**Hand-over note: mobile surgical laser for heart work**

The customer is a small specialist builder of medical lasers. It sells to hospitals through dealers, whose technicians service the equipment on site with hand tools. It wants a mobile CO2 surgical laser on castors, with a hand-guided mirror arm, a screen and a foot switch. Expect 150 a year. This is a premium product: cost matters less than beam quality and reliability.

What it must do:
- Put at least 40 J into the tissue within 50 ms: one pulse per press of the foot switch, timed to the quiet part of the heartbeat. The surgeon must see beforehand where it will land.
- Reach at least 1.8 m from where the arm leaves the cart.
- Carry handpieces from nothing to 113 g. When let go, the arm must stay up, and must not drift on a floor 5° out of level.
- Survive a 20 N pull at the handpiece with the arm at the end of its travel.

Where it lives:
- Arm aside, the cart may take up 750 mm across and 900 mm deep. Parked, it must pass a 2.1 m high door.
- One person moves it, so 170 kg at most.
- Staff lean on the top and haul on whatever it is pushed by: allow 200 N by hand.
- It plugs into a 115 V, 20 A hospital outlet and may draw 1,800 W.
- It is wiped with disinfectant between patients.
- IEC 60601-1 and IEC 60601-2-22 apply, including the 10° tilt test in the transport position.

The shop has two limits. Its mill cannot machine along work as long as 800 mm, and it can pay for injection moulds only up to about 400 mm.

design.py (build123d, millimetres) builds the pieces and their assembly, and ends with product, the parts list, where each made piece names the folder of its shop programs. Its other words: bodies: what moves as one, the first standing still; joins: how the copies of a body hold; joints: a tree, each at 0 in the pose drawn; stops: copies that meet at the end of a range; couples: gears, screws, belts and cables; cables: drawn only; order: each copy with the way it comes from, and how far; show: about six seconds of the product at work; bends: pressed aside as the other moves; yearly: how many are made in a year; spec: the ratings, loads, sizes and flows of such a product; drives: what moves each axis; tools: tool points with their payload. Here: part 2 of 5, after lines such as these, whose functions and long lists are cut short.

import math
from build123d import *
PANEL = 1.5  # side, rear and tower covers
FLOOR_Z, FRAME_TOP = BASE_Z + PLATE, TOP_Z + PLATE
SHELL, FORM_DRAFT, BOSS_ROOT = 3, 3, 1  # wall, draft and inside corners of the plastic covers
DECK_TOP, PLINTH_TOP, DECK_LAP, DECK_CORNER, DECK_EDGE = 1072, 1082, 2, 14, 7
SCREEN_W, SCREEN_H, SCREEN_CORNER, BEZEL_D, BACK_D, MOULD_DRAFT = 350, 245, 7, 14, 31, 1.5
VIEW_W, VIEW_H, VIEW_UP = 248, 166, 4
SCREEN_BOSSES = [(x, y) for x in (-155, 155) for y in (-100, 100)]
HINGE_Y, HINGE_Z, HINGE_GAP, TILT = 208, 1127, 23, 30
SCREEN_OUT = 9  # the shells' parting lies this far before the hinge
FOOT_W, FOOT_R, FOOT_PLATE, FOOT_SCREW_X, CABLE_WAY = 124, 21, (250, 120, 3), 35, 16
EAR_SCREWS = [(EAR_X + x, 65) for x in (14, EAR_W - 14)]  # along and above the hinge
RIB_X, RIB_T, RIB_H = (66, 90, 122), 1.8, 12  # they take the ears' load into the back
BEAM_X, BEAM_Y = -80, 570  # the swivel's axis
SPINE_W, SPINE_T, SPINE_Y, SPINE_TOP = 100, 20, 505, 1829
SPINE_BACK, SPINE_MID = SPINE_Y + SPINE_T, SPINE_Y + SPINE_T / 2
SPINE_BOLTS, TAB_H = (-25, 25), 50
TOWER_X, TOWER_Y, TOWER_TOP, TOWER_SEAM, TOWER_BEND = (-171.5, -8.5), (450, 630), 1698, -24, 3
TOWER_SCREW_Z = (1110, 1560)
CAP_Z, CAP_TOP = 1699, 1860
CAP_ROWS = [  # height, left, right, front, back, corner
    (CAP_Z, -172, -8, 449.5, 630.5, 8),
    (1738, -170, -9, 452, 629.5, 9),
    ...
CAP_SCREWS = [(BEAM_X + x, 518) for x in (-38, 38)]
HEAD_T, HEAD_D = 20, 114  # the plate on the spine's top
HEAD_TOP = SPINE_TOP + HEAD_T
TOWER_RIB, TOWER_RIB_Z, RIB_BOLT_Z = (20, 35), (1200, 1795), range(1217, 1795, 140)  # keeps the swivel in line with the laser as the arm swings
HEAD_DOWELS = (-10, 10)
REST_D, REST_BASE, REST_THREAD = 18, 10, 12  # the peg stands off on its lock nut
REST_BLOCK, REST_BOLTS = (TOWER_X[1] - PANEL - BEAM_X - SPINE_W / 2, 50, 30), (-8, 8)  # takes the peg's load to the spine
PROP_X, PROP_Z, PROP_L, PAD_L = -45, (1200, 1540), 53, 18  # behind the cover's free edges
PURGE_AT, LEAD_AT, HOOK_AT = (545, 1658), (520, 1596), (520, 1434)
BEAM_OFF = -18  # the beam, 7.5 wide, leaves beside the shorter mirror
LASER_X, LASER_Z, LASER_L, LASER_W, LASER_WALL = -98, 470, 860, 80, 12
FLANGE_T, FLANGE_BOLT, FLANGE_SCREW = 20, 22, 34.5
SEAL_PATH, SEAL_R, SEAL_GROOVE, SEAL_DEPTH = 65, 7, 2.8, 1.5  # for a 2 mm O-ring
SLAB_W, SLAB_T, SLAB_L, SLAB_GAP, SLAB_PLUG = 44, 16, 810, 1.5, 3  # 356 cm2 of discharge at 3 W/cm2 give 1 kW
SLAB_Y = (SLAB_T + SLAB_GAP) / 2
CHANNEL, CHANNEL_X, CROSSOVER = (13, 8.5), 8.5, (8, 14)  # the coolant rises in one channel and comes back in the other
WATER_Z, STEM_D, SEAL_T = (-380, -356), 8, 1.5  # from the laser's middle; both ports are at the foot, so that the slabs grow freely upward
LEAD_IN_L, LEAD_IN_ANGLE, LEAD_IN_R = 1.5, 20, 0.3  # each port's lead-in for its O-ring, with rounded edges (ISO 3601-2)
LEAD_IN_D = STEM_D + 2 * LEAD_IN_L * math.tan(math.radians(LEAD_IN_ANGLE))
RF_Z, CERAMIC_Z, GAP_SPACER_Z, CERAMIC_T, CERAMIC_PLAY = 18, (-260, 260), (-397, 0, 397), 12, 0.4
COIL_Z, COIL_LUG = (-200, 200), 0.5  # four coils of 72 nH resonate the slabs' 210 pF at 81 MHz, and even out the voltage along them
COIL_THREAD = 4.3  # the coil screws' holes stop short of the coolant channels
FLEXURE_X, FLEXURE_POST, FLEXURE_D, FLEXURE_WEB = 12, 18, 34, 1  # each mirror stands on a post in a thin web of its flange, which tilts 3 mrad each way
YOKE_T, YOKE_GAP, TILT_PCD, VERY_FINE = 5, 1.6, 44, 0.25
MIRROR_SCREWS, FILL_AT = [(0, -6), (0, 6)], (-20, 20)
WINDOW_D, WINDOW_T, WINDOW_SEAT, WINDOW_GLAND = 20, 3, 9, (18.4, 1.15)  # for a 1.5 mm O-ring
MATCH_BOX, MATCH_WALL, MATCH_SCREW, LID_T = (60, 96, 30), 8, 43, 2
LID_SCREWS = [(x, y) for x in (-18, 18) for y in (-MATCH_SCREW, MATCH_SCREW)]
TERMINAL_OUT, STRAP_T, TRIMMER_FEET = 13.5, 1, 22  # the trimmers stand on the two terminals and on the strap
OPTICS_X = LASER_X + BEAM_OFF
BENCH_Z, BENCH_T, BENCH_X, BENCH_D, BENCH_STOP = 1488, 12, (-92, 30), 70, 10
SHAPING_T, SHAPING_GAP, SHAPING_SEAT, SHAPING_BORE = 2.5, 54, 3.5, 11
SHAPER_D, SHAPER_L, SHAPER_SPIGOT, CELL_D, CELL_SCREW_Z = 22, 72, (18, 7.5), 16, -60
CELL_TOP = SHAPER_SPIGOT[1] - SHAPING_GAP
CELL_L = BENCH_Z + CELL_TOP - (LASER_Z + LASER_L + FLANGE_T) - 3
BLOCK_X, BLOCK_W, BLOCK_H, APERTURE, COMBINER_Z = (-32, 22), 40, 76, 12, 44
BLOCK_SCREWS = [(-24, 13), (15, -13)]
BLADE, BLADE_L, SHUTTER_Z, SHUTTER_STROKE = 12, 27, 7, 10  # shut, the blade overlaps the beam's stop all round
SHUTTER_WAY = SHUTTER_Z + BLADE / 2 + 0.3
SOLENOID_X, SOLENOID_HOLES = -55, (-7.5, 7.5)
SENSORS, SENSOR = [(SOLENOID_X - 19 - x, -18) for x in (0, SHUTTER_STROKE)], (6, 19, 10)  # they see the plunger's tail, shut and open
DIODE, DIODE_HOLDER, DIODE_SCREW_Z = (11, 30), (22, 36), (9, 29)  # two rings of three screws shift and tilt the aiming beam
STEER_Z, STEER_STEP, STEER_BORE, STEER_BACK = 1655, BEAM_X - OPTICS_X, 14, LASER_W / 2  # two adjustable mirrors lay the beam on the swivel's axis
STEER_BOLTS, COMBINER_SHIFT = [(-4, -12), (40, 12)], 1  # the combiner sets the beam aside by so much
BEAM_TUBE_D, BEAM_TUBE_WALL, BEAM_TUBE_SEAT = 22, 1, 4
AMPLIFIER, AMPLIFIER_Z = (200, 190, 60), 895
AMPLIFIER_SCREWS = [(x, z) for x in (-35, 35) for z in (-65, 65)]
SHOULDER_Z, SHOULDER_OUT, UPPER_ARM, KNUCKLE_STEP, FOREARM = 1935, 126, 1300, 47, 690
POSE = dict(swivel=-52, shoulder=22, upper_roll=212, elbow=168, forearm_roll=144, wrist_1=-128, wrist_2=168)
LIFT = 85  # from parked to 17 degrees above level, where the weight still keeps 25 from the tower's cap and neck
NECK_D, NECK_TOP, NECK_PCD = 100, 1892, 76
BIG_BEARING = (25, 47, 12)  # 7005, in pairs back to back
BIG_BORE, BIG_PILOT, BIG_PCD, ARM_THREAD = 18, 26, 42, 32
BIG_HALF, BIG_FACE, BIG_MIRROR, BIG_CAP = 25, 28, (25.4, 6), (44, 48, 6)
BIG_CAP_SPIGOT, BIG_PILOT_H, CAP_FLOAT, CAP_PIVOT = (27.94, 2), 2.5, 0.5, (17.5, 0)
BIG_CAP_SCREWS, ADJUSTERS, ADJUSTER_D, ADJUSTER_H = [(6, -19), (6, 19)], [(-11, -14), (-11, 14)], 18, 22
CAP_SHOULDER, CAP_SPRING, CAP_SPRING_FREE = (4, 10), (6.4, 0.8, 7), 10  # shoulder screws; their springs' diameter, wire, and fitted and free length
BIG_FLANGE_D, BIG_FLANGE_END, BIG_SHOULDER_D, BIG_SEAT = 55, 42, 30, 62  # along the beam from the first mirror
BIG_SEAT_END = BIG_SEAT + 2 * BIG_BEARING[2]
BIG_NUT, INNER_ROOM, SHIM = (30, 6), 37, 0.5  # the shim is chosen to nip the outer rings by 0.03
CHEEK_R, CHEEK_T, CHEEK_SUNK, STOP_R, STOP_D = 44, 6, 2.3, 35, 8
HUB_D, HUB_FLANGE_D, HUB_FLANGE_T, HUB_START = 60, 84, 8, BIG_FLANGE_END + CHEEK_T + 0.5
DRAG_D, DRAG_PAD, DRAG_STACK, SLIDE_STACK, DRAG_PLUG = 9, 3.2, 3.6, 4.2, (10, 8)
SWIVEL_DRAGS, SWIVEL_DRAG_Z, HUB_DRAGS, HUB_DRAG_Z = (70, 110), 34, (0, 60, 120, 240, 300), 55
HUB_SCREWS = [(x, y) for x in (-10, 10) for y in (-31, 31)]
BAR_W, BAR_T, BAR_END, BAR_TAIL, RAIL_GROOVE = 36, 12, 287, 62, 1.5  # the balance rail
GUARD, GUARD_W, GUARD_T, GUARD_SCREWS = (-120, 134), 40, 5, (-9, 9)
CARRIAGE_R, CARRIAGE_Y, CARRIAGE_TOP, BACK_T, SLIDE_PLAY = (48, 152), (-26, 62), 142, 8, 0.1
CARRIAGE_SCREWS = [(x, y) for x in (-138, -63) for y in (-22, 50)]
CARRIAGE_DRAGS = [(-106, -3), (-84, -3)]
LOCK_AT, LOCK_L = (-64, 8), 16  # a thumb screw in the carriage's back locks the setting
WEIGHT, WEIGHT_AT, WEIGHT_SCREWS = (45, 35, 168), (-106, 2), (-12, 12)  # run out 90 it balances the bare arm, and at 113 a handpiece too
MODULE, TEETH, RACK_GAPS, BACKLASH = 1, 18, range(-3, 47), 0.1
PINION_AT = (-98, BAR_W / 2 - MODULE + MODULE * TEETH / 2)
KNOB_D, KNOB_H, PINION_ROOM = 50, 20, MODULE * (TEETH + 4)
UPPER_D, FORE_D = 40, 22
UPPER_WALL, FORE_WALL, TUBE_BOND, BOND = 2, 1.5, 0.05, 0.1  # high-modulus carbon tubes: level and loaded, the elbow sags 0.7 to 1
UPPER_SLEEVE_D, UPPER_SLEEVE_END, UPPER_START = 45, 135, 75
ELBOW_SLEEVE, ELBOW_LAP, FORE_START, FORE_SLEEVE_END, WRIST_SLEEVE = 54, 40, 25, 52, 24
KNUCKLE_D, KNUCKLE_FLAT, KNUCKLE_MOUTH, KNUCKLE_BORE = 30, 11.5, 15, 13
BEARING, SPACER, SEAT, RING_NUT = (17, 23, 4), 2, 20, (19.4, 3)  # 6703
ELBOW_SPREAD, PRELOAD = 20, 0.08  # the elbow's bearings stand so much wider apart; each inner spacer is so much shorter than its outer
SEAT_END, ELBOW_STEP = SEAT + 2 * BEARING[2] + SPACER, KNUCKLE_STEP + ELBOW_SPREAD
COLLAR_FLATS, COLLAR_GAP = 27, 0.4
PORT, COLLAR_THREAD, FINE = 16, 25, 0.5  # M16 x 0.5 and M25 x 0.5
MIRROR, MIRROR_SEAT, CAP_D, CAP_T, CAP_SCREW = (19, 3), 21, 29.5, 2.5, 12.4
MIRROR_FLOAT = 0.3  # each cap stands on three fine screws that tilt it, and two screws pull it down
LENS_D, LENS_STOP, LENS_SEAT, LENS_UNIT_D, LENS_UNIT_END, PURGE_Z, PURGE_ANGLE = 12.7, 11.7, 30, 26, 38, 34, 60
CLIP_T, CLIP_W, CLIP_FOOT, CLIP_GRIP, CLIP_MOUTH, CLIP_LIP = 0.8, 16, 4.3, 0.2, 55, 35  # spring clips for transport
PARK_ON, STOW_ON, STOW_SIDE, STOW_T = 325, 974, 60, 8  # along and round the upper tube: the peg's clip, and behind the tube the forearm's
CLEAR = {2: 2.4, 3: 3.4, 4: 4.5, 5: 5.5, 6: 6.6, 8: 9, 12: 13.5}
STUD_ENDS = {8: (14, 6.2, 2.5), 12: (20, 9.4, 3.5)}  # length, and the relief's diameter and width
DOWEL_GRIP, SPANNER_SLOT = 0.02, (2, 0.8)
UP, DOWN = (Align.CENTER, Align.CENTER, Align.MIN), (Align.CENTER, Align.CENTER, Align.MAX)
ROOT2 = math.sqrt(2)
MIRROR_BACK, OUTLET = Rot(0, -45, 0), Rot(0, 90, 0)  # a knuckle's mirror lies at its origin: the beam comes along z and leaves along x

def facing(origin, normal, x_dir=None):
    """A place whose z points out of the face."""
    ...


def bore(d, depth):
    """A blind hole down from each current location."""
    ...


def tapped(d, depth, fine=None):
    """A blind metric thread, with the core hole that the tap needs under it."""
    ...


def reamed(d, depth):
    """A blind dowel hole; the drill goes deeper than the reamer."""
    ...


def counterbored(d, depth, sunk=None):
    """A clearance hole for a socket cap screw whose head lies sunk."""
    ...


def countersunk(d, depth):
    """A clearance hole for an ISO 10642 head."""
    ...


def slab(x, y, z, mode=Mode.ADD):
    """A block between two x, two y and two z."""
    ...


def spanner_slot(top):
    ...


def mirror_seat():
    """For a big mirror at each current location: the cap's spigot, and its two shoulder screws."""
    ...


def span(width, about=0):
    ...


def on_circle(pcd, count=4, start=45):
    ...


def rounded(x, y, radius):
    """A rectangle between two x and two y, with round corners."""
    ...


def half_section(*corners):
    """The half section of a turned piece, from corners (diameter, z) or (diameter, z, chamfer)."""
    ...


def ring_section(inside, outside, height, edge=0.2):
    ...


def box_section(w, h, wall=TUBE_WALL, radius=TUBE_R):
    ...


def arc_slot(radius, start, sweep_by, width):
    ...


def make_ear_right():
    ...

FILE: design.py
def make_ear_left():
    with BuildPart() as ear:
        add(mirror(make_ear_right(), Plane.XY, mode=Mode.PRIVATE))
    return ear.part


def screen_body(depth, edge, wall=0):
    with BuildPart() as body:
        extrude(rounded(span(SCREEN_W - 2 * wall), span(SCREEN_H - 2 * wall), edge + SCREEN_CORNER / 2 - wall), depth - wall, taper=MOULD_DRAFT)
        fillet(body.faces().sort_by(Axis.Z)[-1].edges(), edge - wall)
    return body.part


BEZEL_EDGE, BACK_EDGE, LCD_Z = 4, 7, 2  # the panel's ears lie LCD_Z before the parting


def make_bezel():
    with BuildPart() as bezel:
        add(screen_body(BEZEL_D, BEZEL_EDGE))
        add(screen_body(BEZEL_D, BEZEL_EDGE, SHELL), mode=Mode.SUBTRACT)
        extrude(Pos(0, VIEW_UP, BEZEL_D - SHELL) * rounded(span(VIEW_W), span(VIEW_H), 2), SHELL, taper=-30, mode=Mode.SUBTRACT)
        with Locations(*[(x, y, LCD_Z) for x, y in SCREEN_BOSSES]):
            Cone(3.4, 3.6, BEZEL_D - SHELL - LCD_Z, align=UP)
        fillet(bezel.edges(Select.LAST).group_by(Axis.Z)[-1], BOSS_ROOT)
        with Locations(*[(x, y, LCD_Z) for x, y in SCREEN_BOSSES]):
            Cylinder(2.3 / 2, BEZEL_D - SHELL - LCD_Z, align=UP, mode=Mode.SUBTRACT)
    return bezel.part


def back_ribs():
    """Drafted, with rounded roots; they run into the top and bottom walls."""
    with BuildPart() as ribs:
        with BuildSketch(Plane.XZ) as section:
            with Locations(*[(side * x, BACK_D - SHELL) for side in (-1, 1) for x in RIB_X]):
                Trapezoid(RIB_T, RIB_H, 90 - 1, rotation=180, align=(Align.CENTER, Align.MIN))
                Rectangle(4 * RIB_T, 1, align=(Align.CENTER, Align.MIN))
            fillet(section.vertices().group_by(Axis.Y)[1].filter_by(lambda v: min(abs(abs(v.X) - x) for x in RIB_X) < RIB_T), SHELL / 4)
        extrude(amount=SCREEN_H / 2, both=True)
        add(screen_body(BACK_D, BACK_EDGE, 1), mode=Mode.INTERSECT)
    return ribs.part


def back_moulding():
    """The rear shell as moulded; z points to the back."""
    with BuildPart() as back:
        add(screen_body(BACK_D, BACK_EDGE))
        add(screen_body(BACK_D, BACK_EDGE, SHELL), mode=Mode.SUBTRACT)
        with Locations(*[(x, y, 1 - LCD_Z) for x, y in SCREEN_BOSSES]):  # screw wells
            Cone(5.4, 6.2, BACK_D - SHELL + LCD_Z, align=UP)
        fillet(back.edges(Select.LAST).group_by(Axis.Z)[-1], BOSS_ROOT)
        with Locations(*[(x, y, 1 - LCD_Z) for x, y in SCREEN_BOSSES]):
            Cylinder(3.2 / 2, 2 * SHELL, align=UP, mode=Mode.SUBTRACT)
            with Locations((0, 0, SHELL)):
                Cone(3.2, 4, BACK_D - SHELL + LCD_Z - 1, align=UP, mode=Mode.SUBTRACT)
        add(back_ribs())
        with BuildSketch(Plane.XY.offset(BACK_D)):  # vents
            with Locations((0, 70)), GridLocations(12, 0, 17, 1):
                SlotOverall(40, 4, rotation=90)
        extrude(amount=-SHELL, mode=Mode.SUBTRACT)
        with Locations(*[(side * x, y - HINGE_GAP - SCREEN_H / 2, BACK_D) for side in (-1, 1) for x, y in EAR_SCREWS]):
            bore(CLEAR[4], SHELL)
    return back.part


def make_screen_back():
    with BuildPart() as back:
        add(back_moulding())
        with Locations(facing((0, -SCREEN_H / 2, SCREEN_OUT + 3), (0, -1, 0))):
            bore(CABLE_WAY, 2 * SHELL)
    return back.part


# ================================================================ tower
LASER_MID = LASER_Z + LASER_L / 2
FLANGE_BOLTS = [(LASER_X + x, z) for x in (-FLANGE_BOLT, FLANGE_BOLT) for z in (LASER_Z - FLANGE_T / 2, LASER_Z + LASER_L + FLANGE_T / 2)]
BENCH_BOLTS = [(x, BENCH_Z + BENCH_T / 2) for x in (LASER_X - FLANGE_BOLT, BEAM_X + 30)]
STEERING_BOLTS = [(OPTICS_X + x, STEER_Z + z) for x, z in STEER_BOLTS]
AMPLIFIER_BOLTS = [(BEAM_X + x, AMPLIFIER_Z + z) for x, z in AMPLIFIER_SCREWS]
RIB_BOLTS = [(LASER_X, z) for z in RIB_BOLT_Z]

# The rest peg ends where the parked upper tube lies; its clip opens the way that the arm lifts.
SWIVEL = Pos(BEAM_X, BEAM_Y, SHOULDER_Z) * Rot(0, 0, POSE["swivel"])
RAIL = SWIVEL * OUTLET * Rot(0, 0, POSE["shoulder"])
UPPER = RAIL * Pos(0, 0, SHOULDER_OUT) * OUTLET
PARK = Plane(UPPER * facing((0, -UPPER_D / 2 - CLIP_FOOT, PARK_ON), (0, 1, 0), (1, 0, 0)))
REST_AT, REST_L, REST_SLANT = (PARK.origin.Y, PARK.origin.Z), PARK.origin.X - TOWER_X[1], PARK.z_dir.get_angle(Vector(1, 0, 0))
REST_END = Pos(0, 0, REST_L) * Rot(0, -REST_SLANT, 0)


def make_spine():
    def front(spots):
        return [facing((x - BEAM_X, -SPINE_T / 2, z - FLOOR_Z), (0, -1, 0)) for x, z in spots]

    with BuildPart() as spine:
        Box(SPINE_W, SPINE_T, SPINE_TOP - FLOOR_Z, align=UP)
        with Locations(*[facing((x, 0, z), (0, 0, way)) for x in SPINE_BOLTS for z, way in ((0, -1), (SPINE_TOP - FLOOR_Z, 1))]):
            tapped(8, 20)
        with Locations(*[(x, 0, SPINE_TOP - FLOOR_Z) for x in HEAD_DOWELS]):
            bore(5 - DOWEL_GRIP, 8)
        with Locations(*front([(BEAM_X + x, FRAME_TOP + TAB_H - 18) for x in SPINE_BOLTS] + [(PROP_X, z) for z in PROP_Z])):  # M8
            bore(8, SPINE_T)
        with Locations(*front(FLANGE_BOLTS + BENCH_BOLTS + STEERING_BOLTS)):
            bore(CLEAR[6], SPINE_T)
        with Locations(*front(AMPLIFIER_BOLTS + RIB_BOLTS)):  # M6
            bore(6, SPINE_T)
        with Locations(*[facing((side * SPINE_W / 2, 0, z - FLOOR_Z), (side, 0, 0)) for side in (-1, 1) for z in TOWER_SCREW_Z]):
            tapped(4, 9)
        with Locations(*[facing((SPINE_W / 2, 0, REST_AT[1] + z - FLOOR_Z), (1, 0, 0)) for z in REST_BOLTS]):
            tapped(5, 13)
    return spine.part


def make_tower_rib():
    (w, h), (low, high) = TOWER_RIB, TOWER_RIB_Z
    with BuildPart() as rib:
        slab(span(w), span(h), (0, high - low))
        with Locations(*[facing((0, -h / 2, z - low), (0, -1, 0)) for z in RIB_BOLT_Z]):
            bore(CLEAR[6], h)
    return rib.part


def head_outline():
    return rounded(span(SPINE_W), (SPINE_Y - BEAM_Y, SPINE_Y - BEAM_Y + HEAD_D), 8)


def make_tower_head():
    """Carries the swivel, and clamps its bearings' outer rings."""
    with BuildPart() as head:
        extrude(head_outline(), HEAD_T)
        with Locations((0, 0, HEAD_T)):
            bore(BIG_BORE, HEAD_T)
            bore(INNER_ROOM, 11)
            with Locations(*on_circle(NECK_PCD)):  # M6
                bore(6, HEAD_T)
            with Locations(*[(x, SPINE_MID - BEAM_Y) for x in SPINE_BOLTS]):
                counterbored(8, HEAD_T)
            with Locations(*[(x - BEAM_X, y - BEAM_Y) for x, y in CAP_SCREWS]):
                tapped(4, 10)
            with Locations((NECK_PCD / 2, 0), (-NECK_PCD / 2, 0)):  # dowels
                reamed(5 - DOWEL_GRIP, 8)
        with Locations(facing((0, 0, 0), (0, 0, -1))):
            bore(BEAM_TUBE_D + 0.2, BEAM_TUBE_SEAT)
        with Locations(*[facing((x, SPINE_MID - BEAM_Y, 0), (0, 0, -1)) for x in HEAD_DOWELS]):
            reamed(5.03, 8)
    return head.part


def tower_sleeve():
    with BuildSketch() as section:
        add(rounded(TOWER_X, TOWER_Y, TOWER_BEND + PANEL))
        add(rounded((TOWER_X[0] + PANEL, TOWER_X[1] - PANEL), (TOWER_Y[0] + PANEL, TOWER_Y[1] - PANEL), TOWER_BEND), mode=Mode.SUBTRACT)
    return Pos(0, 0, DECK_TOP + 0.5) * section.sketch


def make_tower_cover():
    with BuildPart() as cover:
        extrude(tower_sleeve(), TOWER_TOP - DECK_TOP - 0.5)
        split(bisect_by=Plane.YZ.offset(TOWER_SEAM - 0.5), keep=Keep.BOTTOM)
        with Locations(*[facing((TOWER_X[0], SPINE_MID, z), (-1, 0, 0)) for z in TOWER_SCREW_Z]):
            bore(CLEAR[4], PANEL)
    return cover.part


def make_tower_side():
    with BuildPart() as side:
        extrude(tower_sleeve(), TOWER_TOP - DECK_TOP - 0.5)
        split(bisect_by=Plane.YZ.offset(TOWER_SEAM + 0.5))
        holes = [((SPINE_MID, z), CLEAR[4]) for z in TOWER_SCREW_Z] + [(REST_AT, CLEAR[REST_THREAD]), (HOOK_AT, CLEAR[4]), (PURGE_AT, 12.3), (LEAD_AT, 12.3)]
        for (y, z), d in holes:
            with Locations(facing((TOWER_X[1], y, z), (1, 0, 0))):
                bore(d, PANEL)
    return side.part


def cap_body(wall=0):
    """The dome: its front and left sweep in toward the neck. With a wall, the room inside."""
    sections = []
    for k, (z, *sides, corner) in enumerate(CAP_ROWS):
        lower, upper = CAP_ROWS[max(k - 1, 0)], CAP_ROWS[min(k + 1, len(CAP_ROWS) - 1)]
        slopes = [(upper[i] - lower[i]) / (upper[0] - lower[0]) for i in range(1, 5)]
        left, right, front, back = (side + way * wall * math.hypot(1, slope) for side, slope, way in zip(sides, slopes, (1, -1, 1, -1)))
        sections.append(Pos(-BEAM_X, -BEAM_Y, z - CAP_Z) * rounded((left, right), (front, back), corner - wall))
    with BuildPart() as body:
        loft(sections)
        if wall:
            split(bisect_by=Plane.XY.offset(CAP_TOP - CAP_Z - wall), keep=Keep.BOTTOM)
            fillet(body.faces().sort_by(Axis.Z)[-1].edges(), BOSS_ROOT)
    return body.part


def make_tower_cap():
    with BuildPart() as cap:
        add(cap_body())
        add(cap_body(SHELL), mode=Mode.SUBTRACT)
        with Locations((0, 0, CAP_TOP - CAP_Z)):
            bore(NECK_D + 1, SHELL)
            with Locations(*[(x - BEAM_X, y - BEAM_Y) for x, y in CAP_SCREWS]):
                Cone(4.3, 4.6, CAP_TOP - HEAD_TOP, align=DOWN)
                bore(CLEAR[4], CAP_TOP - HEAD_TOP)
    return cap.part


def stud_end(d, shoulder=0):
    length, neck, relief = STUD_ENDS[d]
    return [(0, -length), (d, -length, d / 10), (d, shoulder - relief), (neck, shoulder - relief), (neck, shoulder)]


def rest_peg_blank():
    end = math.ceil(REST_L + REST_D / 2)
    return half_section(*stud_end(REST_THREAD, REST_BASE), (REST_D + 8, REST_BASE, 0.5), (REST_D + 8, REST_BASE + 3), (REST_D, REST_BASE + 9), (REST_D, end), (0, end))


def make_rest_peg():
    """Turned until its slanted end faces the tube, and locked there."""
    with BuildPart() as peg:
        revolve(rest_peg_blank())
        split(bisect_by=Plane(REST_END), keep=Keep.BOTTOM)
        with Locations(REST_END):
            tapped(4, 6.5)
    return peg.part


def make_rest_block():
    thick, long, high = REST_BLOCK
    with BuildPart() as block:
        slab(span(thick), (0, long), span(high))
        with Locations(facing((thick / 2, REST_AT[0] - SPINE_Y, 0), (1, 0, 0))):  # M12
            bore(REST_THREAD, thick)
        with Locations(*[facing((thick / 2, SPINE_T / 2, z), (1, 0, 0)) for z in REST_BOLTS]):
            counterbored(5, thick)
    return block.part


def make_cover_rest():
    with BuildPart() as rest:
        revolve(half_section(*stud_end(8), (16, 0, 0.5), (16, PROP_L, 1), (0, PROP_L)))
    return rest.part


def make_hose_hook():
    with BuildPart() as hook:
        revolve(half_section((0, 0), (9, 0, 0.3), (9, 20, 1), (0, 20)))
        with Locations(facing((0, 0, 0), (0, 0, -1))):
            tapped(4, 9)
    return hook.part


# ================================================================ slab laser and optics
FLANGE_SCREWS = [(x, y) for x in (-FLANGE_SCREW, FLANGE_SCREW) for y in (-FLANGE_SCREW, FLANGE_SCREW)]
WATER_PORTS = [(-1, -SLAB_Y, WATER_Z[0]), (1, -SLAB_Y, WATER_Z[1]), (1, SLAB_Y, WATER_Z[0]), (-1, SLAB_Y, WATER_Z[1])]  # the side, then the place, as the coolant flows
SLAB_PORTS = [facing((side * SLAB_W / 2, 0, z), (side, 0, 0)) for side, z in zip((-1, 1), WATER_Z)]
COIL_HOLES = [facing((side * SLAB_W / 2, 0, z), (side, 0, 0)) for side in (-1, 1) for z in COIL_Z]
RF_PORTS = [(-SLAB_Y, -RF_Z), (SLAB_Y, RF_Z)]  # the front slab is live, the rear one earthed


def make_laser_housing():
    with BuildPart() as housing:
        extrude(box_section(LASER_W, LASER_W, LASER_WALL, 2), LASER_L / 2, both=True)
        with Locations(*[facing((x, y, way * LASER_L / 2), (0, 0, way)) for x, y in FLANGE_SCREWS for way in (-1, 1)]):
            tapped(4, 12)
        with Locations(*[facing((side * LASER_W / 2, y, z), (side, 0, 0)) for side, y, z in WATER_PORTS]):  # M12 x 1
            bore(12, LASER_WALL)
        with Locations(*[facing((LASER_W / 2, y, z), (1, 0, 0)) for y, z in RF_PORTS]):  # M8
            bore(8, LASER_WALL)
        with Locations(*[facing((LASER_W / 2, 0, z), (1, 0, 0)) for z in (-MATCH_SCREW, MATCH_SCREW)]):
            tapped(4, 7.5)
    return housing.part


def slab_channels():
    return [Pos(x, 0) * Rectangle(*CHANNEL, mode=Mode.PRIVATE) for x in (-CHANNEL_X, CHANNEL_X)]


def slab_port():
    """What a coolant port takes out of the slab, down from its side: the lead-in, then the bore in which the O-ring seals."""
    depth = SLAB_W / 2 - CHANNEL_X
    mouth, throat = (LEAD_IN_D / 2, 0), (STEM_D / 2, -LEAD_IN_L)
    with BuildPart() as port:
        with BuildSketch(Plane.XZ) as section:
            Polygon((0, -depth), (STEM_D / 2, -depth), throat, mouth, (SLAB_T / 2 - 1, 0), (SLAB_T / 2 - 1, 1), (0, 1), align=None)
            fillet([section.vertices().sort_by_distance(corner)[0] for corner in (mouth, throat)], LEAD_IN_R)
        revolve(axis=Axis.Z)
    return port.part


def make_electrode():
    """A slab with two coolant channels. Its face toward +y guides the beam: it is fly-cut and polished after the ends are welded shut."""
    channels, port, (d, depth) = slab_channels(), slab_port(), CROSSOVER
    with BuildPart() as electrode:
        with BuildSketch():
            Rectangle(SLAB_W, SLAB_T)
            add(channels, mode=Mode.SUBTRACT)
        extrude(amount=SLAB_L / 2, both=True)
        with Locations((0, 0, SLAB_L / 2)):  # the web is drilled away at the top
            bore(d, depth)
            with Locations((0, 0, -depth)):
                Cone(0, d / 2, 0.3 * d, align=DOWN, mode=Mode.SUBTRACT)
        with Locations(*SLAB_PORTS):  # reamed for the feedthroughs' O-rings
            add(port, mode=Mode.SUBTRACT)
        with Locations(*COIL_HOLES):
            tapped(3, COIL_THREAD)
    return electrode.part


def make_electrode_plug():
    with BuildPart() as plug:
        extrude(rounded(span(SLAB_W - 4), span(SLAB_T - 4), 1), SLAB_PLUG)
    return plug.part


def flange_outline():
    return rounded(span(LASER_W), (SPINE_BACK - BEAM_Y, LASER_W / 2), 2)


def seal_groove(width=SEAL_GROOVE):
    with BuildSketch() as groove:
        RectangleRounded(SEAL_PATH + width, SEAL_PATH + width, SEAL_R + width / 2)
        RectangleRounded(SEAL_PATH - width, SEAL_PATH - width, SEAL_R - width / 2, mode=Mode.SUBTRACT)
    return groove.sketch


def flexure_groove():
    with BuildSketch() as groove:
        with Locations((FLEXURE_X, 0)):
            Circle(FLEXURE_D / 2)
            Circle(FLEXURE_POST / 2, mode=Mode.SUBTRACT)
    return groove.sketch


def laser_flange():
    """The sealing face lies on z = 0, the flange above it. The mirror's post is tilted from outside, with no seal that moves."""
    with BuildPart() as flange:
        extrude(flange_outline(), FLANGE_T)
        extrude(seal_groove(), SEAL_DEPTH, mode=Mode.SUBTRACT)
        extrude(Pos(0, 0, FLEXURE_WEB) * flexure_groove(), FLANGE_T, mode=Mode.SUBTRACT)
        with Locations(*[(x, y, FLANGE_T) for x, y in FLANGE_SCREWS]):
            counterbored(4, FLANGE_T)
        with Locations((FLEXURE_X, 0, FLANGE_T)):
            tapped(6, 9)
        with Locations(*[facing((FLEXURE_X + x, y, 0), (0, 0, -1)) for x, y in MIRROR_SCREWS]):
            tapped(3, 6)
        with Locations(*[facing((x, SPINE_BACK - BEAM_Y, FLANGE_T / 2), (0, -1, 0)) for x in (-FLANGE_BOLT, FLANGE_BOLT)]):
            tapped(6, 12)
    return flange.part


def make_rear_flange():
    with BuildPart() as flange:
        add(laser_flange())
        with Locations((*FILL_AT, FLANGE_T)):  # M6 gas fill port
            bore(6, FLANGE_T)
    return flange.part


def make_output_flange():
    with BuildPart() as flange:
        add(laser_flange())
        with Locations((BEAM_OFF, 0, FLANGE_T)):
            bore(KNUCKLE_BORE, FLANGE_T)
            bore(WINDOW_GLAND[0], WINDOW_SEAT + WINDOW_GLAND[1])
            bore(WINDOW_D + 0.2, WINDOW_SEAT)
            bore(21, 7.5)
            bore(22, 5.5)  # M22 x 1
    return flange.part


TILT_SCREWS = on_circle(TILT_PCD, 3, 0)


def make_mirror_yoke():
    """Clamped on the post; its three screws push on the flange, and hold each other."""
    with BuildPart() as yoke:
        extrude(rounded((-TILT_PCD / 4 - 5, TILT_PCD / 2 + 5), span(TILT_PCD + 4), 5), YOKE_T)
        Hole(CLEAR[6] / 2)
        with Locations(*TILT_SCREWS):  # M3 x 0.25
            Hole(3 / 2)
    return yoke.part


def make_window_ring():
    with BuildPart() as ring:  # M22 x 1
        revolve(half_section((15, 0, 0.3), (19.8, 0), (19.8, 1), (22, 1, 0.5), (22, 5.5, 0.5), (15, 5.5, 0.3)))
        spanner_slot(5.5)
    return ring.part


# The matching network: from the coaxial socket the strap leads to a series trimmer (about 220 pF) on the live terminal, and to a shunt trimmer (about 140 pF)
# on the earthed one. With the 43 nH of the terminals they turn the discharge's 3.5 ohm into 50 ohm.
COAX_SEAT = facing((12, -MATCH_BOX[1] / 2, TERMINAL_OUT - STRAP_T - 0.5), (0, -1, 0), (1, 0, 0))
TRIMMERS = [Pos(*port, TERMINAL_OUT) * Rot(0, 0, turn) * Pos(TRIMMER_FEET / 2, 0, 0) for port, turn in zip(RF_PORTS, (0, -90))]


def match_outline(inset=0):
    return rounded(span(MATCH_BOX[0] - inset), span(MATCH_BOX[1] - 2.5 * inset), 6.5)


def make_matching_box():
    with BuildPart() as box:
        extrude(match_outline(), MATCH_BOX[2])
        extrude(match_outline(MATCH_WALL), MATCH_BOX[2], mode=Mode.SUBTRACT)
        with Locations((0, -MATCH_SCREW, MATCH_BOX[2]), (0, MATCH_SCREW, MATCH_BOX[2])):
            counterbored(4, MATCH_BOX[2], 11)
        with Locations(*[(x, y, MATCH_BOX[2]) for x, y in LID_SCREWS]):
            tapped(3, 5.5)
        with Locations(COAX_SEAT):  # M16 x 1
            bore(16, 2 * MATCH_WALL)
    return box.part


def make_matching_lid():
    with BuildPart() as lid:
        extrude(match_outline(), LID_T)
        with Locations(*LID_SCREWS):
            Hole(CLEAR[3] / 2)
        with Locations(*[(place.position.X, place.position.Y) for place in TRIMMERS]):  # for the tuning tool
            Hole(5 / 2)
    return lid.part


def make_matching_strap():
    with BuildPart() as strap:
        extrude(rounded((5, 17), (-37, 0), 2), STRAP_T)
    return strap.part


def bench_outline():
    """In the optics block's frame, which is turned half round: the spine is on +y."""
    return rounded(BENCH_X, (BEAM_Y - SPINE_BACK - BENCH_D, BEAM_Y - SPINE_BACK), 4)


SHAPER_SCREW = facing((0, BEAM_Y - SPINE_BACK - BENCH_D, 4), (0, -1, 0))


def make_optical_plate():
    with BuildPart() as plate:
        extrude(bench_outline(), BENCH_T)
        Hole(BENCH_STOP / 2)
        with Locations(facing((0, 0, 0), (0, 0, -1))):
            bore(SHAPER_SPIGOT[0], SHAPER_SPIGOT[1] + 0.5)
        with Locations(SHAPER_SCREW):  # M4
            bore(4, -SHAPER_SCREW.position.Y)
        with Locations(*[facing((x, y, 0), (0, 0, -1)) for x, y in BLOCK_SCREWS]):
            counterbored(4, BENCH_T)
        with Locations(*[facing((SOLENOID_X + x, 0, 0), (0, 0, -1)) for x in SOLENOID_HOLES]):
            counterbored(3, BENCH_T)
        with Locations(*SENSORS):  # M3
            Hole(3 / 2)
        with Locations(*[facing((OPTICS_X - x, BEAM_Y - SPINE_BACK, BENCH_T / 2), (0, 1, 0)) for x, _ in BENCH_BOLTS]):
            tapped(6, 12)
    return plate.part


def make_shaper_tube():
    """Hangs under the optical plate, with the collimating lens in its spigot."""
    d, top = SHAPER_SPIGOT[0] - 0.04, SHAPER_SPIGOT[1]
    with BuildPart() as tube:
        revolve(half_section((CELL_D, -SHAPER_L, 0.3), (SHAPER_D, -SHAPER_L, 0.5), (SHAPER_D, 0), (d, 0), (d, top, 0.5), (LENS_D + 0.1, top), (LENS_D + 0.1, top - SHAPING_SEAT),
                             (SHAPING_BORE, top - SHAPING_SEAT), (SHAPING_BORE, CELL_TOP + 8), (CELL_D, CELL_TOP + 8)))
        with Locations(facing((0, -SHAPER_D / 2, CELL_SCREW_Z), (0, -1, 0))):  # M3
            bore(3, SHAPER_D / 2)
    return tube.part


def make_lens_cell():
    """Carries the spreading lens, and screens the beam down to the laser's window."""
    d, slide = CELL_D - 0.04, SHAPER_L + CELL_TOP + 5
    with BuildPart() as cell:
        revolve(half_section((SHAPING_BORE, -CELL_L), (CELL_D + 2, -CELL_L, 0.5), (CELL_D + 2, -slide), (d, -slide), (d, 0, 0.5), (LENS_D + 0.1, 0),
                             (LENS_D + 0.1, -SHAPING_SEAT), (SHAPING_BORE, -SHAPING_SEAT)))
    return cell.part


COMBINER = Pos(0, 0, COMBINER_Z) * Rot(0, -45, 0)
BLOCK_BEVEL = 34  # the slanted face, from the combiner


def shutter_slot():
    return rounded((2 * BLOCK_X[0], 12), span(BLADE + 0.3), 4.5)


def make_optics_block():
    """Shutter below, with the test detector across from it; above them the combiner, between aiming diode and power detector."""
    with BuildPart() as block:
        slab(BLOCK_X, span(BLOCK_W), (0, BLOCK_H))
        split(bisect_by=Plane(COMBINER).offset(BLOCK_BEVEL), keep=Keep.BOTTOM)
        extrude(shutter_slot(), SHUTTER_WAY, mode=Mode.SUBTRACT)
        with Locations((0, 0, BLOCK_H)):
            bore(APERTURE, BLOCK_H)
            bore(BEAM_TUBE_D + 0.2, BEAM_TUBE_SEAT)
        with Locations(COMBINER * Pos(0, 0, BLOCK_BEVEL)):
            bore(MIRROR[0] + 0.2, BLOCK_BEVEL + 2)
        for x in BLOCK_X:
            with Locations(facing((x, 0, COMBINER_Z), (x, 0, 0))):
                bore(8, abs(x))
                tapped(12, 8.5, 1)
        with Locations(facing((BLOCK_X[1], 0, SHUTTER_Z + 1), (1, 0, 0))):
            bore(9, BLOCK_X[1] - 6)
            tapped(12, 7.5, 1)
        with Locations(*[facing((x, y, 0), (0, 0, -1)) for x, y in BLOCK_SCREWS]):
            tapped(4, 10)
    return block.part


def diode_screws(radius):
    return [Rot(0, 0, angle) * Pos(radius, 0, z) * OUTLET for z in DIODE_SCREW_Z for angle in (0, 120, 240)]


def make_diode_holder():
    d, length = DIODE_HOLDER
    with BuildPart() as holder:  # M12 x 1
        revolve(half_section((7, -7), (12, -7, 0.7), (12, -2), (10.4, -2), (10.4, 0), (d, 0, 0.5), (d, length, 0.5), (DIODE[0] + 2, length), (DIODE[0] + 2, 3), (7, 3)))
        with Locations(*diode_screws(d / 2)):  # M3 x 0.25
            bore(3, d / 2)
    return holder.part


STEER_MIRRORS = [Pos(COMBINER_SHIFT, 0, 0), Pos(STEER_STEP, 0, 0) * Rot(0, 180, 0)]

def steering_outline():
    """From the side: a block with the corners behind both mirrors cut off."""
    cut = (BIG_MIRROR[1] - CAP_FLOAT) * ROOT2 - BIG_HALF
    return Face(Wire.make_polygon([(place * Pos(x, 0, z)).position for place in STEER_MIRRORS for x, z in ((-cut, BIG_HALF), (-BIG_HALF, cut), (-BIG_HALF, -BIG_HALF))]))


def make_steering_block():
    """The beam comes up, crosses between two mirrors in caps like the shoulder's, and goes on up."""
    with BuildPart() as block:
        extrude(Pos(0, STEER_BACK, 0) * steering_outline(), STEER_BACK + BEAM_Y - SPINE_BACK, dir=(0, -1, 0))
        with Locations(facing((-BIG_HALF, 0, 0), (-1, 0, 0))):
            bore(STEER_BORE, STEER_STEP + 2 * BIG_HALF)
        with Locations(facing((0, 0, -BIG_HALF), (0, 0, -1)), (STEER_STEP, 0, BIG_HALF)):
            bore(STEER_BORE, BIG_HALF + 3)
            bore(BEAM_TUBE_D + 0.2, BEAM_TUBE_SEAT)
        with Locations(*STEER_MIRRORS):
            mirror_seat()
        with Locations(*[facing((x, SPINE_BACK - BEAM_Y, z), (0, -1, 0)) for x, z in STEER_BOLTS]):
            tapped(6, 12)
    return block.part


def make_shutter_blade():
    """Shut, its slanted mirror face turns the beam into the test detector."""
    with BuildPart() as blade:
        slab((BLADE / 2 - BLADE_L, BLADE / 2 - 0.4), span(BLADE), span(BLADE))
        split(bisect_by=Plane((0, 0, 0), z_dir=(1, 0, -1)), keep=Keep.BOTTOM)
        with Locations(facing((BLADE / 2 - BLADE_L, 0, 0), (-1, 0, 0))):
            tapped(3, 7)
    return blade.part


def beam_tube(gap):
    return plain_tube(BEAM_TUBE_D, BEAM_TUBE_WALL, gap + 2 * BEAM_TUBE_SEAT - 0.5)


def make_link_tube():
    return beam_tube(STEER_Z - BIG_HALF - BENCH_Z - BENCH_T - BLOCK_H)


def make_beam_tube():
    return beam_tube(SPINE_TOP - STEER_Z - BIG_HALF)


# ================================================================ arm: swivel and shoulder
NECK_H = NECK_TOP - HEAD_TOP
BIG_STACK = BIG_SEAT_END - BIG_SEAT


def drag_places(angles, height):
    """Where the pads rub on a shoulder spindle."""
    return [Rot(0, 0, angle) * Pos(BIG_SHOULDER_D / 2, 0, height) * OUTLET for angle in angles]


def drag_hole(height):
    """For a pad at each current location, with its springs and plug, in a wall that is so high."""
    sunk = height - DRAG_PAD - DRAG_STACK - DRAG_PLUG[1]
    with Locations((0, 0, height)):
        bore(DRAG_D, height + 2)
        bore(DRAG_PLUG[0], sunk + DRAG_PLUG[1] + 1.7)  # M10 x 1
        if sunk > 1:
            bore(DRAG_PLUG[0] + 1, sunk)


def make_drag_pad():
    """Its spigot centres the disc springs."""
    with BuildPart() as pad:
        revolve(half_section((0, 0), (DRAG_D - 0.15, 0), (DRAG_D - 0.15, DRAG_PAD), (4, DRAG_PAD), (4, 2 * DRAG_PAD, 0.3), (0, 2 * DRAG_PAD)))
    return pad.part


def make_swivel_housing():
    with BuildPart() as housing:
        revolve(half_section((BIG_BEARING[1], 0, 0.5), (NECK_D, 0, 0.5), (NECK_D, NECK_H, 2), (BIG_SHOULDER_D + 1, NECK_H, 0.5), (BIG_SHOULDER_D + 1, BIG_STACK + SHIM),
                             (BIG_BEARING[1], BIG_STACK + SHIM)))
        with Locations(*[(x, y, NECK_H) for x, y in on_circle(NECK_PCD)]):
            counterbored(6, NECK_H, 20)
        with Locations(*[facing((x, 0, 0), (0, 0, -1)) for x in (-NECK_PCD / 2, NECK_PCD / 2)]):  # dowels
            reamed(5.03, 8)
        with Locations(*drag_places(SWIVEL_DRAGS, SWIVEL_DRAG_Z)):
            drag_hole((NECK_D - BIG_SHOULDER_D) / 2)
    return housing.part


def make_shoulder_spindle():
    d, end = BIG_BEARING[0], BIG_SEAT_END + BIG_NUT[1] + 1
    with BuildPart() as spindle:  # M25 x 1 at its tip
        revolve(half_section((BIG_BORE, BIG_FACE - BIG_PILOT_H, 0.3), (BIG_PILOT - 0.04, BIG_FACE - BIG_PILOT_H, 0.5), (BIG_PILOT - 0.04, BIG_FACE),
            (BIG_FLANGE_D, BIG_FACE, 0.5), (BIG_FLANGE_D, BIG_FLANGE_END, 0.5),
                             (BIG_SHOULDER_D, BIG_FLANGE_END), (BIG_SHOULDER_D, BIG_SEAT, 0.3), (d, BIG_SEAT), (d, end, 0.6), (BIG_BORE, end, 0.3)))
        with Locations(*[(x, y, BIG_FLANGE_END) for x, y in on_circle(BIG_PCD)]):
            counterbored(4, BIG_FLANGE_END)
    return spindle.part


def make_shoulder_nut():
    """Clamps the pair's inner rings together, which preloads it."""
    with BuildPart() as nut:  # M25 x 1
        revolve(ring_section(BIG_BEARING[0], *BIG_NUT, 0.3))
        spanner_slot(BIG_NUT[1])
    return nut.part


def big_knuckle_outline():
    """From the side: a block with the corner behind the mirror cut off."""
    cut = (BIG_MIRROR[1] - CAP_FLOAT) * ROOT2 - BIG_HALF
    return Face(Wire.make_polygon([(-BIG_HALF, 0, -BIG_FACE), (BIG_FACE, 0, -BIG_FACE), (BIG_FACE, 0, BIG_HALF), (-cut, 0, BIG_HALF), (-BIG_HALF, 0, cut)]))


def big_knuckle():
    with BuildPart() as knuckle:
        extrude(big_knuckle_outline(), BIG_HALF, both=True)
        with Locations(facing((0, 0, -BIG_FACE), (0, 0, -1), (1, 0, 0))):
            bore(BIG_BORE, BIG_FACE + 6)
            bore(BIG_PILOT, 3)
            with Locations(*on_circle(BIG_PCD)):
                tapped(4, 8.5)
        with Locations(OUTLET * Pos(0, 0, BIG_FACE)):
            bore(BIG_BORE, BIG_FACE + 6)
        mirror_seat()
    return knuckle.part


def make_swivel_knuckle():
    with BuildPart() as knuckle:
        add(big_knuckle())
        with Locations(OUTLET * Pos(0, 0, BIG_FACE)):
            bore(BIG_PILOT, 3)
            with Locations(*on_circle(BIG_PCD)):
                tapped(4, 8.5)
    return knuckle.part


def make_shoulder_knuckle():
    with BuildPart() as knuckle:
        add(big_knuckle())
        with Locations(OUTLET * Pos(0, 0, BIG_FACE)):  # M32 x 1 for the upper arm
            tapped(ARM_THREAD, 10, 1)
    return knuckle.part


SPRING_SEAT = CAP_SHOULDER[1] - CAP_FLOAT - CAP_SPRING[2]


def big_cap_outline():
    return rounded(span(BIG_CAP[0]), span(BIG_CAP[1]), 4)


def make_shoulder_cap():
    """Stands on a pivot screw and two adjusters, which tilt the mirror either way against two springs of 17 N."""
    with BuildPart() as cap:
        extrude(big_cap_outline(), BIG_CAP[2])
        Cylinder(BIG_CAP_SPIGOT[0] / 2, BIG_CAP_SPIGOT[1], align=DOWN)  # centres the cap and the mirror
        bore(BIG_MIRROR[0] + 0.1, BIG_CAP_SPIGOT[1])
        with Locations(*[(x, y, BIG_CAP[2]) for x, y in BIG_CAP_SCREWS]):
            bore(CAP_SHOULDER[0] + 0.3, BIG_CAP[2])
            bore(7.5, BIG_CAP[2] - SPRING_SEAT)
        with Locations(*ADJUSTERS):  # M4 x 0.5
            Hole(4 / 2)
        with Locations(CAP_PIVOT):  # M3
            Hole(3 / 2)
    return cap.part


def make_cap_spring():
    d, wire, length = CAP_SPRING
    return plain_tube(d, wire, length)


def cheek_outline():
    with BuildSketch() as outline:
        Circle(CHEEK_R)
        split(bisect_by=Plane.YZ.offset(CHEEK_R - 3), keep=Keep.BOTTOM)
    return outline.sketch


def cheek_slot():
    return arc_slot(STOP_R, 180 + POSE["shoulder"], LIFT, STOP_D + 0.05)


def make_cheek():
    """Fixed to the swivel; the ends of its slot stop the shoulder."""
    with BuildPart() as cheek:
        extrude(cheek_outline(), CHEEK_T)
        extrude(cheek_slot(), CHEEK_T, mode=Mode.SUBTRACT)
        Hole(BIG_SHOULDER_D / 2 + 0.1)
        with Locations(*[(x, y, CHEEK_T) for x, y in on_circle(BIG_PCD)]):
            counterbored(4, CHEEK_T, CHEEK_SUNK)
    return cheek.part


def hub_blank():
    way, end = BIG_SHOULDER_D + 1, BIG_SEAT_END
    return half_section((way, HUB_START, 0.5), (HUB_FLANGE_D, HUB_START, 0.5), (HUB_FLANGE_D, end, 0.5), (BIG_BEARING[1], end, 0.5), (BIG_BEARING[1], BIG_SEAT - SHIM),
                        (way, BIG_SEAT - SHIM))


def hub_outline():
    """Round, with a lobe that holds the stop pin right up to the cheek."""
    lobe = HUB_FLANGE_D / 2 - STOP_R - 0.5
    slant = math.acos((HUB_D / 2 - lobe) / STOP_R)
    x, y = -math.cos(slant), math.sin(slant)
    with BuildSketch() as outline:
        with BuildLine():
            body = ThreePointArc((x * HUB_D / 2, y * HUB_D / 2), (HUB_D / 2, 0), (x * HUB_D / 2, -y * HUB_D / 2))
            tip = ThreePointArc((x * lobe - STOP_R, -y * lobe), (-lobe - STOP_R, 0), (x * lobe - STOP_R, y * lobe))
            Line(body @ 1, tip @ 0)
            Line(tip @ 1, body @ 0)
        make_face()
    return outline.sketch


def make_shoulder_hub():
    end = BIG_SEAT_END
    with BuildPart() as hub:
        revolve(hub_blank())
        with BuildSketch():
            Circle(HUB_FLANGE_D)
            add(hub_outline(), mode=Mode.SUBTRACT)
        extrude(amount=end - HUB_FLANGE_T, mode=Mode.SUBTRACT)
        with Locations(*[(x, y, end) for x, y in HUB_SCREWS]):  # M4
            bore(4, HUB_FLANGE_T)
        with Locations((-STOP_R, 0, end)):  # the stop pin is pressed in, and clocks the rail
            bore(STOP_D - DOWEL_GRIP, end)
        with Locations(*drag_places(HUB_DRAGS, HUB_DRAG_Z)):
            drag_hole((HUB_D - BIG_SHOULDER_D) / 2)
    return hub.part


def balance_rail_outline():
    with BuildSketch() as outline:
        Circle(HUB_FLANGE_D / 2)
        add(rounded((-CARRIAGE_R[0], BAR_TAIL), span(52), 1))
        with Locations((-BAR_END / 2, 0)):
            Rectangle(BAR_END, BAR_W)
        fillet(outline.vertices().filter_by(lambda v: abs(abs(v.Y) - 26) < 0.01 and abs(v.X) < 40), 8)
        fillet(outline.vertices().filter_by(lambda v: abs(abs(v.Y) - BAR_W / 2) < 0.01 and v.X > -BAR_END + 1), 3.2)
    return outline.sketch


def rail_groove():
    return rounded((-BAR_END + 14, -CARRIAGE_R[0] - 14), (3, 11), 3.9)


def make_balance_rail():
    """Carries the upper arm's knuckle on its hub, and the counterweight on a rack."""
    flank, pitch_line = math.tan(math.radians(20)), BAR_W / 2 - MODULE
    half_gap = math.pi * MODULE / 4
    with BuildPart() as rail:
        extrude(balance_rail_outline(), BAR_T)
        with Locations((0, 0, BAR_T)):
            Cylinder(BIG_PILOT / 2 - 0.02, BIG_PILOT_H, align=UP)
        extrude(Pos(0, 0, BAR_T) * rail_groove(), -RAIL_GROOVE, mode=Mode.SUBTRACT)
        Hole(BIG_BORE / 2)
        with Locations(facing((0, 0, 0), (0, 0, -1), (1, 0, 0))):
            bore(BIG_NUT[0] + 2, 9)
            bore(INNER_ROOM, 0.5)
            with Locations(*on_circle(BIG_PCD)):
                counterbored(4, BAR_T)
            with Locations((-STOP_R, 0)):
                reamed(STOP_D + 0.05, 7)
        with Locations(*HUB_SCREWS):
            Hole(CLEAR[4] / 2)
        with BuildSketch():
            with Locations(*[(PINION_AT[0] - k * math.pi * MODULE, pitch_line) for k in RACK_GAPS]):
                root, tip = half_gap - 1.25 * MODULE * flank, half_gap + MODULE * flank
                Polygon((-root, -1.25 * MODULE), (root, -1.25 * MODULE), (tip, MODULE), (-tip, MODULE), align=None)
        extrude(amount=BAR_T, mode=Mode.SUBTRACT)
        with Locations(*[facing((-BAR_END, y, BAR_T / 2), (-1, 0, 0)) for y in GUARD_SCREWS]):
            tapped(4, 9)
    return rail.part


def make_guard():
    with BuildPart() as guard:
        extrude(rounded(GUARD, span(GUARD_W), 8), GUARD_T)
        with Locations(*[(BIG_SEAT_END + BAR_T / 2, y) for y in GUARD_SCREWS]):
            Hole(CLEAR[4] / 2)
    return guard.part


CARRIAGE_X = (-CARRIAGE_R[1], -CARRIAGE_R[0])
CARRIAGE_Z, SLOT_H = BIG_SEAT_END - SLIDE_PLAY, BAR_T + 2 * SLIDE_PLAY
CARRIAGE_H = CARRIAGE_TOP - BIG_SEAT_END


def carriage_outline():
    return rounded(CARRIAGE_X, CARRIAGE_Y, 1.5)


def carriage_slot():
    """The rail's way, flared at the lower end to clear the rail's root."""
    half, (top, bottom) = BAR_W / 2 + SLIDE_PLAY, CARRIAGE_X
    side = [(top - 14, half), (bottom - 3.5, half), (bottom + 14, half + 17.5)]
    return Face(Wire.make_polygon([(x, -y) for x, y in side] + side[::-1]))


def make_carriage():
    with BuildPart() as carriage:
        extrude(carriage_outline(), CARRIAGE_H)
        extrude(carriage_slot(), SLOT_H, dir=(0, 0, 1), mode=Mode.SUBTRACT)
        with Locations(PINION_AT):
            Hole(10 / 2)
            Cylinder(PINION_ROOM / 2, SLOT_H, align=UP, mode=Mode.SUBTRACT)
        with Locations(*[facing((x, y, 0), (0, 0, -1)) for x, y in CARRIAGE_SCREWS]):
            tapped(4, 10)
        with Locations(*[(x, y, SLOT_H) for x, y in CARRIAGE_DRAGS]):
            drag_hole(CARRIAGE_H - SLOT_H)
    return carriage.part


def make_carriage_back():
    with BuildPart() as back:
        extrude(carriage_outline(), BACK_T)
        with Locations(PINION_AT):
            Hole(10 / 2)
        with Locations(*CARRIAGE_SCREWS):
            Hole(CLEAR[4] / 2)
        with Locations(LOCK_AT):  # M5
            Hole(5 / 2)
        with Locations(*[(WEIGHT_AT[0] + x, WEIGHT_AT[1], BACK_T) for x in WEIGHT_SCREWS]):
            countersunk(6, BACK_T)
    return back.part


def make_weight_bar():
    """Reaches back over the tower, which brings the weight nearer to the swivel's axis."""
    with BuildPart() as bar:
        Box(*WEIGHT, align=DOWN)
        with Locations(*[(x, 0) for x in WEIGHT_SCREWS]):
            tapped(6, 14)
    return bar.part


def gear_outline():
    """Involute teeth at 20 degrees, the first on +x."""
    pitch_r, base_r = MODULE * TEETH / 2, MODULE * TEETH / 2 * math.cos(math.radians(20))
    root_r, tip_r = pitch_r - 1.25 * MODULE, pitch_r + MODULE

    def involute(r):
        return math.tan(math.acos(base_r / r)) - math.acos(base_r / r)

    flank = [(r, (math.pi * MODULE / 2 - BACKLASH) / (2 * pitch_r) + involute(pitch_r) - involute(r)) for r in (base_r + (tip_r - base_r) * k / 4 for k in range(5))]
    with BuildSketch() as gear:
        Circle(root_r)
        with BuildSketch(mode=Mode.PRIVATE) as tooth:
            with BuildLine():
                left, right = (Spline(*[(r * math.cos(a), side * r * math.sin(a)) for r, a in flank]) for side in (1, -1))
                Line(left @ 1, right @ 1)
                Polyline(left @ 0, (0, 0), right @ 0)
            make_face()
        with PolarLocations(0, TEETH):
            add(tooth.sketch)
    return gear.sketch


PINION_END, KNOB_SCREW_Z = CARRIAGE_H + 14, CARRIAGE_H + 7


def pinion_blank():
    tips = MODULE * (TEETH + 2)
    return half_section((0, -BACK_T), (9.95, -BACK_T, 0.5), (9.95, 0), (tips, 0), (tips, BAR_T), (9.95, BAR_T), (9.95, PINION_END, 0.5), (0, PINION_END))


def make_pinion():
    with BuildPart() as pinion:
        revolve(pinion_blank())
        with BuildSketch():
            Circle(MODULE * TEETH)
            add(gear_outline(), mode=Mode.SUBTRACT)
        extrude(amount=BAR_T, mode=Mode.SUBTRACT)
        with Locations((0, 0, KNOB_SCREW_Z)), Locations(Rot(0, 90, 0)):  # the knob's cross pin
            Hole(3 / 2)
    return pinion.part


# ================================================================ arm: tubes, elbow and wrist
# Spindles and sleeves are measured along the beam from the mirror before them.
def plain_tube(d, wall, length):
    with BuildPart() as tube:
        Cylinder(d / 2, length, align=UP)
        Hole(d / 2 - wall)
    return tube.part


def make_upper_sleeve():
    with BuildPart() as sleeve:  # M32 x 1
        revolve(half_section((25, BIG_FACE - 9, 0.3), (ARM_THREAD, BIG_FACE - 9, 0.6), (ARM_THREAD, BIG_FACE - 2), (ARM_THREAD - 1.4, BIG_FACE - 2),
            (ARM_THREAD - 1.4, BIG_FACE), (UPPER_SLEEVE_D, BIG_FACE, 0.5), (UPPER_SLEEVE_D, UPPER_SLEEVE_END, 0.8),
                             (UPPER_D + TUBE_BOND, UPPER_SLEEVE_END, 0.5), (UPPER_D + TUBE_BOND, UPPER_START), (36, UPPER_START), (36, BIG_FACE + 10), (25, BIG_FACE + 10)))
    return sleeve.part


PORT_IN = KNUCKLE_FLAT - 4  # where a port's male thread begins
PORT_PLUG = [(KNUCKLE_BORE, PORT_IN), (PORT, PORT_IN, 0.3), (PORT, KNUCKLE_FLAT - 1), (PORT - 0.8, KNUCKLE_FLAT - 1), (PORT - 0.8, KNUCKLE_FLAT)]


def make_elbow_sleeve():
    spigot, root, tip = UPPER_D - 2 * UPPER_WALL - TUBE_BOND, -ELBOW_SLEEVE, -ELBOW_SLEEVE - ELBOW_LAP
    with BuildPart() as sleeve:  # M16 x 0.5
        revolve(half_section((PORT, KNUCKLE_FLAT), (PORT, 5.5), (26, 5.5), (26, root + 12), (33, root), (33, tip, 0.3), (spigot, tip, 0.5), (spigot, root), (UPPER_D, root),
                             (UPPER_D, root + 8), (KNUCKLE_D + 1, root + 30), (KNUCKLE_D + 1, KNUCKLE_FLAT, 0.5)))
    return sleeve.part


STOW_SEAT = facing((ELBOW_STEP, -FORE_D / 2 - CLIP_FOOT, CLIP_W / 2), (0, 1, 0), (1, 0, 0))


def stow_outline():
    """From a saddle on the upper tube to a seat beside the folded forearm."""
    near, far, seat = ELBOW_STEP - 12, ELBOW_STEP + 8, STOW_SEAT.position.Y
    with BuildSketch() as outline:
        Polygon((0, 6), (0, -14), (near, seat - STOW_T), (far, seat - STOW_T), (far, seat), (near, seat), align=None)
        Circle((UPPER_D + TUBE_BOND) / 2, mode=Mode.SUBTRACT)
    return outline.sketch


def make_stow_post():
    with BuildPart() as post:
        extrude(stow_outline(), CLIP_W)
        with Locations(STOW_SEAT):  # M4
            bore(4, STOW_T)
    return post.part


def make_forearm_sleeve():
    with BuildPart() as sleeve:
        revolve(half_section(*PORT_PLUG, (KNUCKLE_D - 1, KNUCKLE_FLAT, 0.5), (KNUCKLE_D - 1, FORE_START), (FORE_D + 2.5, FORE_SLEEVE_END),
            (FORE_D + TUBE_BOND, FORE_SLEEVE_END, 0.3), (FORE_D + TUBE_BOND, FORE_START), (KNUCKLE_BORE, FORE_START)))
    return sleeve.part


def make_wrist_sleeve():
    with BuildPart() as sleeve:  # M16 x 0.5
        revolve(half_section((PORT, KNUCKLE_FLAT), (PORT, 5.5), (18, 5.5), (18, 0), (FORE_D + TUBE_BOND, 0), (FORE_D + TUBE_BOND, -WRIST_SLEEVE, 0.3), (FORE_D + 2.5, -WRIST_SLEEVE),
            (KNUCKLE_D - 1, 4), (KNUCKLE_D - 1, KNUCKLE_FLAT, 0.5)))
    return sleeve.part


def spindle(spread):
    tip = SEAT_END + spread + 3.5
    with BuildPart() as shaft:  # M17 x 0.5 at its tip
        revolve(half_section(*PORT_PLUG, (19, KNUCKLE_FLAT), (19, SEAT), (BEARING[0], SEAT), (BEARING[0], tip, 0.3), (KNUCKLE_BORE, tip)))
        spanner_slot(tip)
    return shaft.part


def make_spindle():
    return spindle(0)


def make_elbow_spindle():
    return spindle(ELBOW_SPREAD)


def outer_spacer(spread):
    with BuildPart() as spacer:
        revolve(ring_section(21, BEARING[1] - 0.1, SPACER + spread, 0.1))
    return spacer.part


def inner_spacer(spread):
    """Faced shorter than the outer spacer by the pair's end play and a little more, so that the ring nut preloads it."""
    with BuildPart() as spacer:
        revolve(ring_section(BEARING[0] + 0.05, 19, SPACER + spread - PRELOAD, 0.1))
    return spacer.part


def make_spacer():
    return outer_spacer(0)


def make_elbow_spacer():
    return outer_spacer(ELBOW_SPREAD)


def make_inner_spacer():
    return inner_spacer(0)


def make_elbow_inner_spacer():
    return inner_spacer(ELBOW_SPREAD)


def make_ring_nut():
    with BuildPart() as nut:  # M17 x 0.5
        revolve(ring_section(BEARING[0], *RING_NUT, 0.1))
        spanner_slot(RING_NUT[1])
    return nut.part


def collar_flats():
    return rounded(span(COLLAR_FLATS), span(KNUCKLE_D + 4), 1)


def make_collar():
    """Screws into the knuckle's mouth and clamps the bearings' outer rings before its rim can seat; a thin spanner holds its flats."""
    front, rim = KNUCKLE_FLAT + COLLAR_GAP, KNUCKLE_MOUTH - COLLAR_GAP
    with BuildPart() as collar:
        revolve(half_section((21, front), (KNUCKLE_D, front, 0.3), (KNUCKLE_D, rim), (COLLAR_THREAD - 0.8, rim), (COLLAR_THREAD - 0.8, KNUCKLE_MOUTH + 0.9),
                             (COLLAR_THREAD, KNUCKLE_MOUTH + 0.9), (COLLAR_THREAD, SEAT - 1.4, 0.3), (BEARING[1] - 0.2, SEAT - 1.4), (BEARING[1] - 0.2, SEAT), (21, SEAT)))
        extrude(collar_flats(), SEAT, mode=Mode.INTERSECT)
    return collar.part


KNUCKLE_SHOULDER = KNUCKLE_D / 2 + 0.5  # the flat ends here, clear of the next collar
CAP_PULLS, CAP_PUSHES = [(0, -CAP_SCREW), (0, CAP_SCREW)], on_circle(2 * CAP_SCREW, 3, 0)


def knuckle_blank(spread):
    mouth, seat, end, top = KNUCKLE_MOUTH - KNUCKLE_STEP - spread, SEAT - KNUCKLE_STEP - spread, SEAT_END - KNUCKLE_STEP, KNUCKLE_D / 2 + 1
    return half_section((COLLAR_THREAD, mouth), (KNUCKLE_D, mouth, 0.3), (KNUCKLE_D, top), (0, top), (0, 4), (KNUCKLE_BORE, 4), (KNUCKLE_BORE, end + 4), (20.4, end + 4), (20.4, end),
                        (BEARING[1], end), (BEARING[1], seat - 0.2, 0.2), (COLLAR_THREAD - FINE, seat - 0.2), (COLLAR_THREAD - FINE, seat - 1.1), (COLLAR_THREAD, seat - 1.1))


def knuckle(spread):
    """Bearing housing, mirror seat and side port in one."""
    face = MIRROR[1] - MIRROR_FLOAT
    with BuildPart() as body:
        revolve(knuckle_blank(spread))
        split(bisect_by=Plane(MIRROR_BACK).offset(face), keep=Keep.BOTTOM)
        slab((KNUCKLE_FLAT, KNUCKLE_D), span(KNUCKLE_D), (-KNUCKLE_SHOULDER, KNUCKLE_D), Mode.SUBTRACT)
        with Locations(OUTLET * Pos(0, 0, KNUCKLE_FLAT)):  # M16 x 0.5
            bore(PORT, 4.8)
            bore(PORT - FINE, 5.8)
            bore(KNUCKLE_BORE, KNUCKLE_FLAT + 3)
        with Locations(MIRROR_BACK * Pos(0, 0, face)):
            bore(MIRROR_SEAT, face + 0.5)
            with Locations(*CAP_PULLS):
                tapped(2, 4.2)
    return body.part


def make_knuckle():
    return knuckle(0)


def make_elbow_knuckle():
    return knuckle(ELBOW_SPREAD)
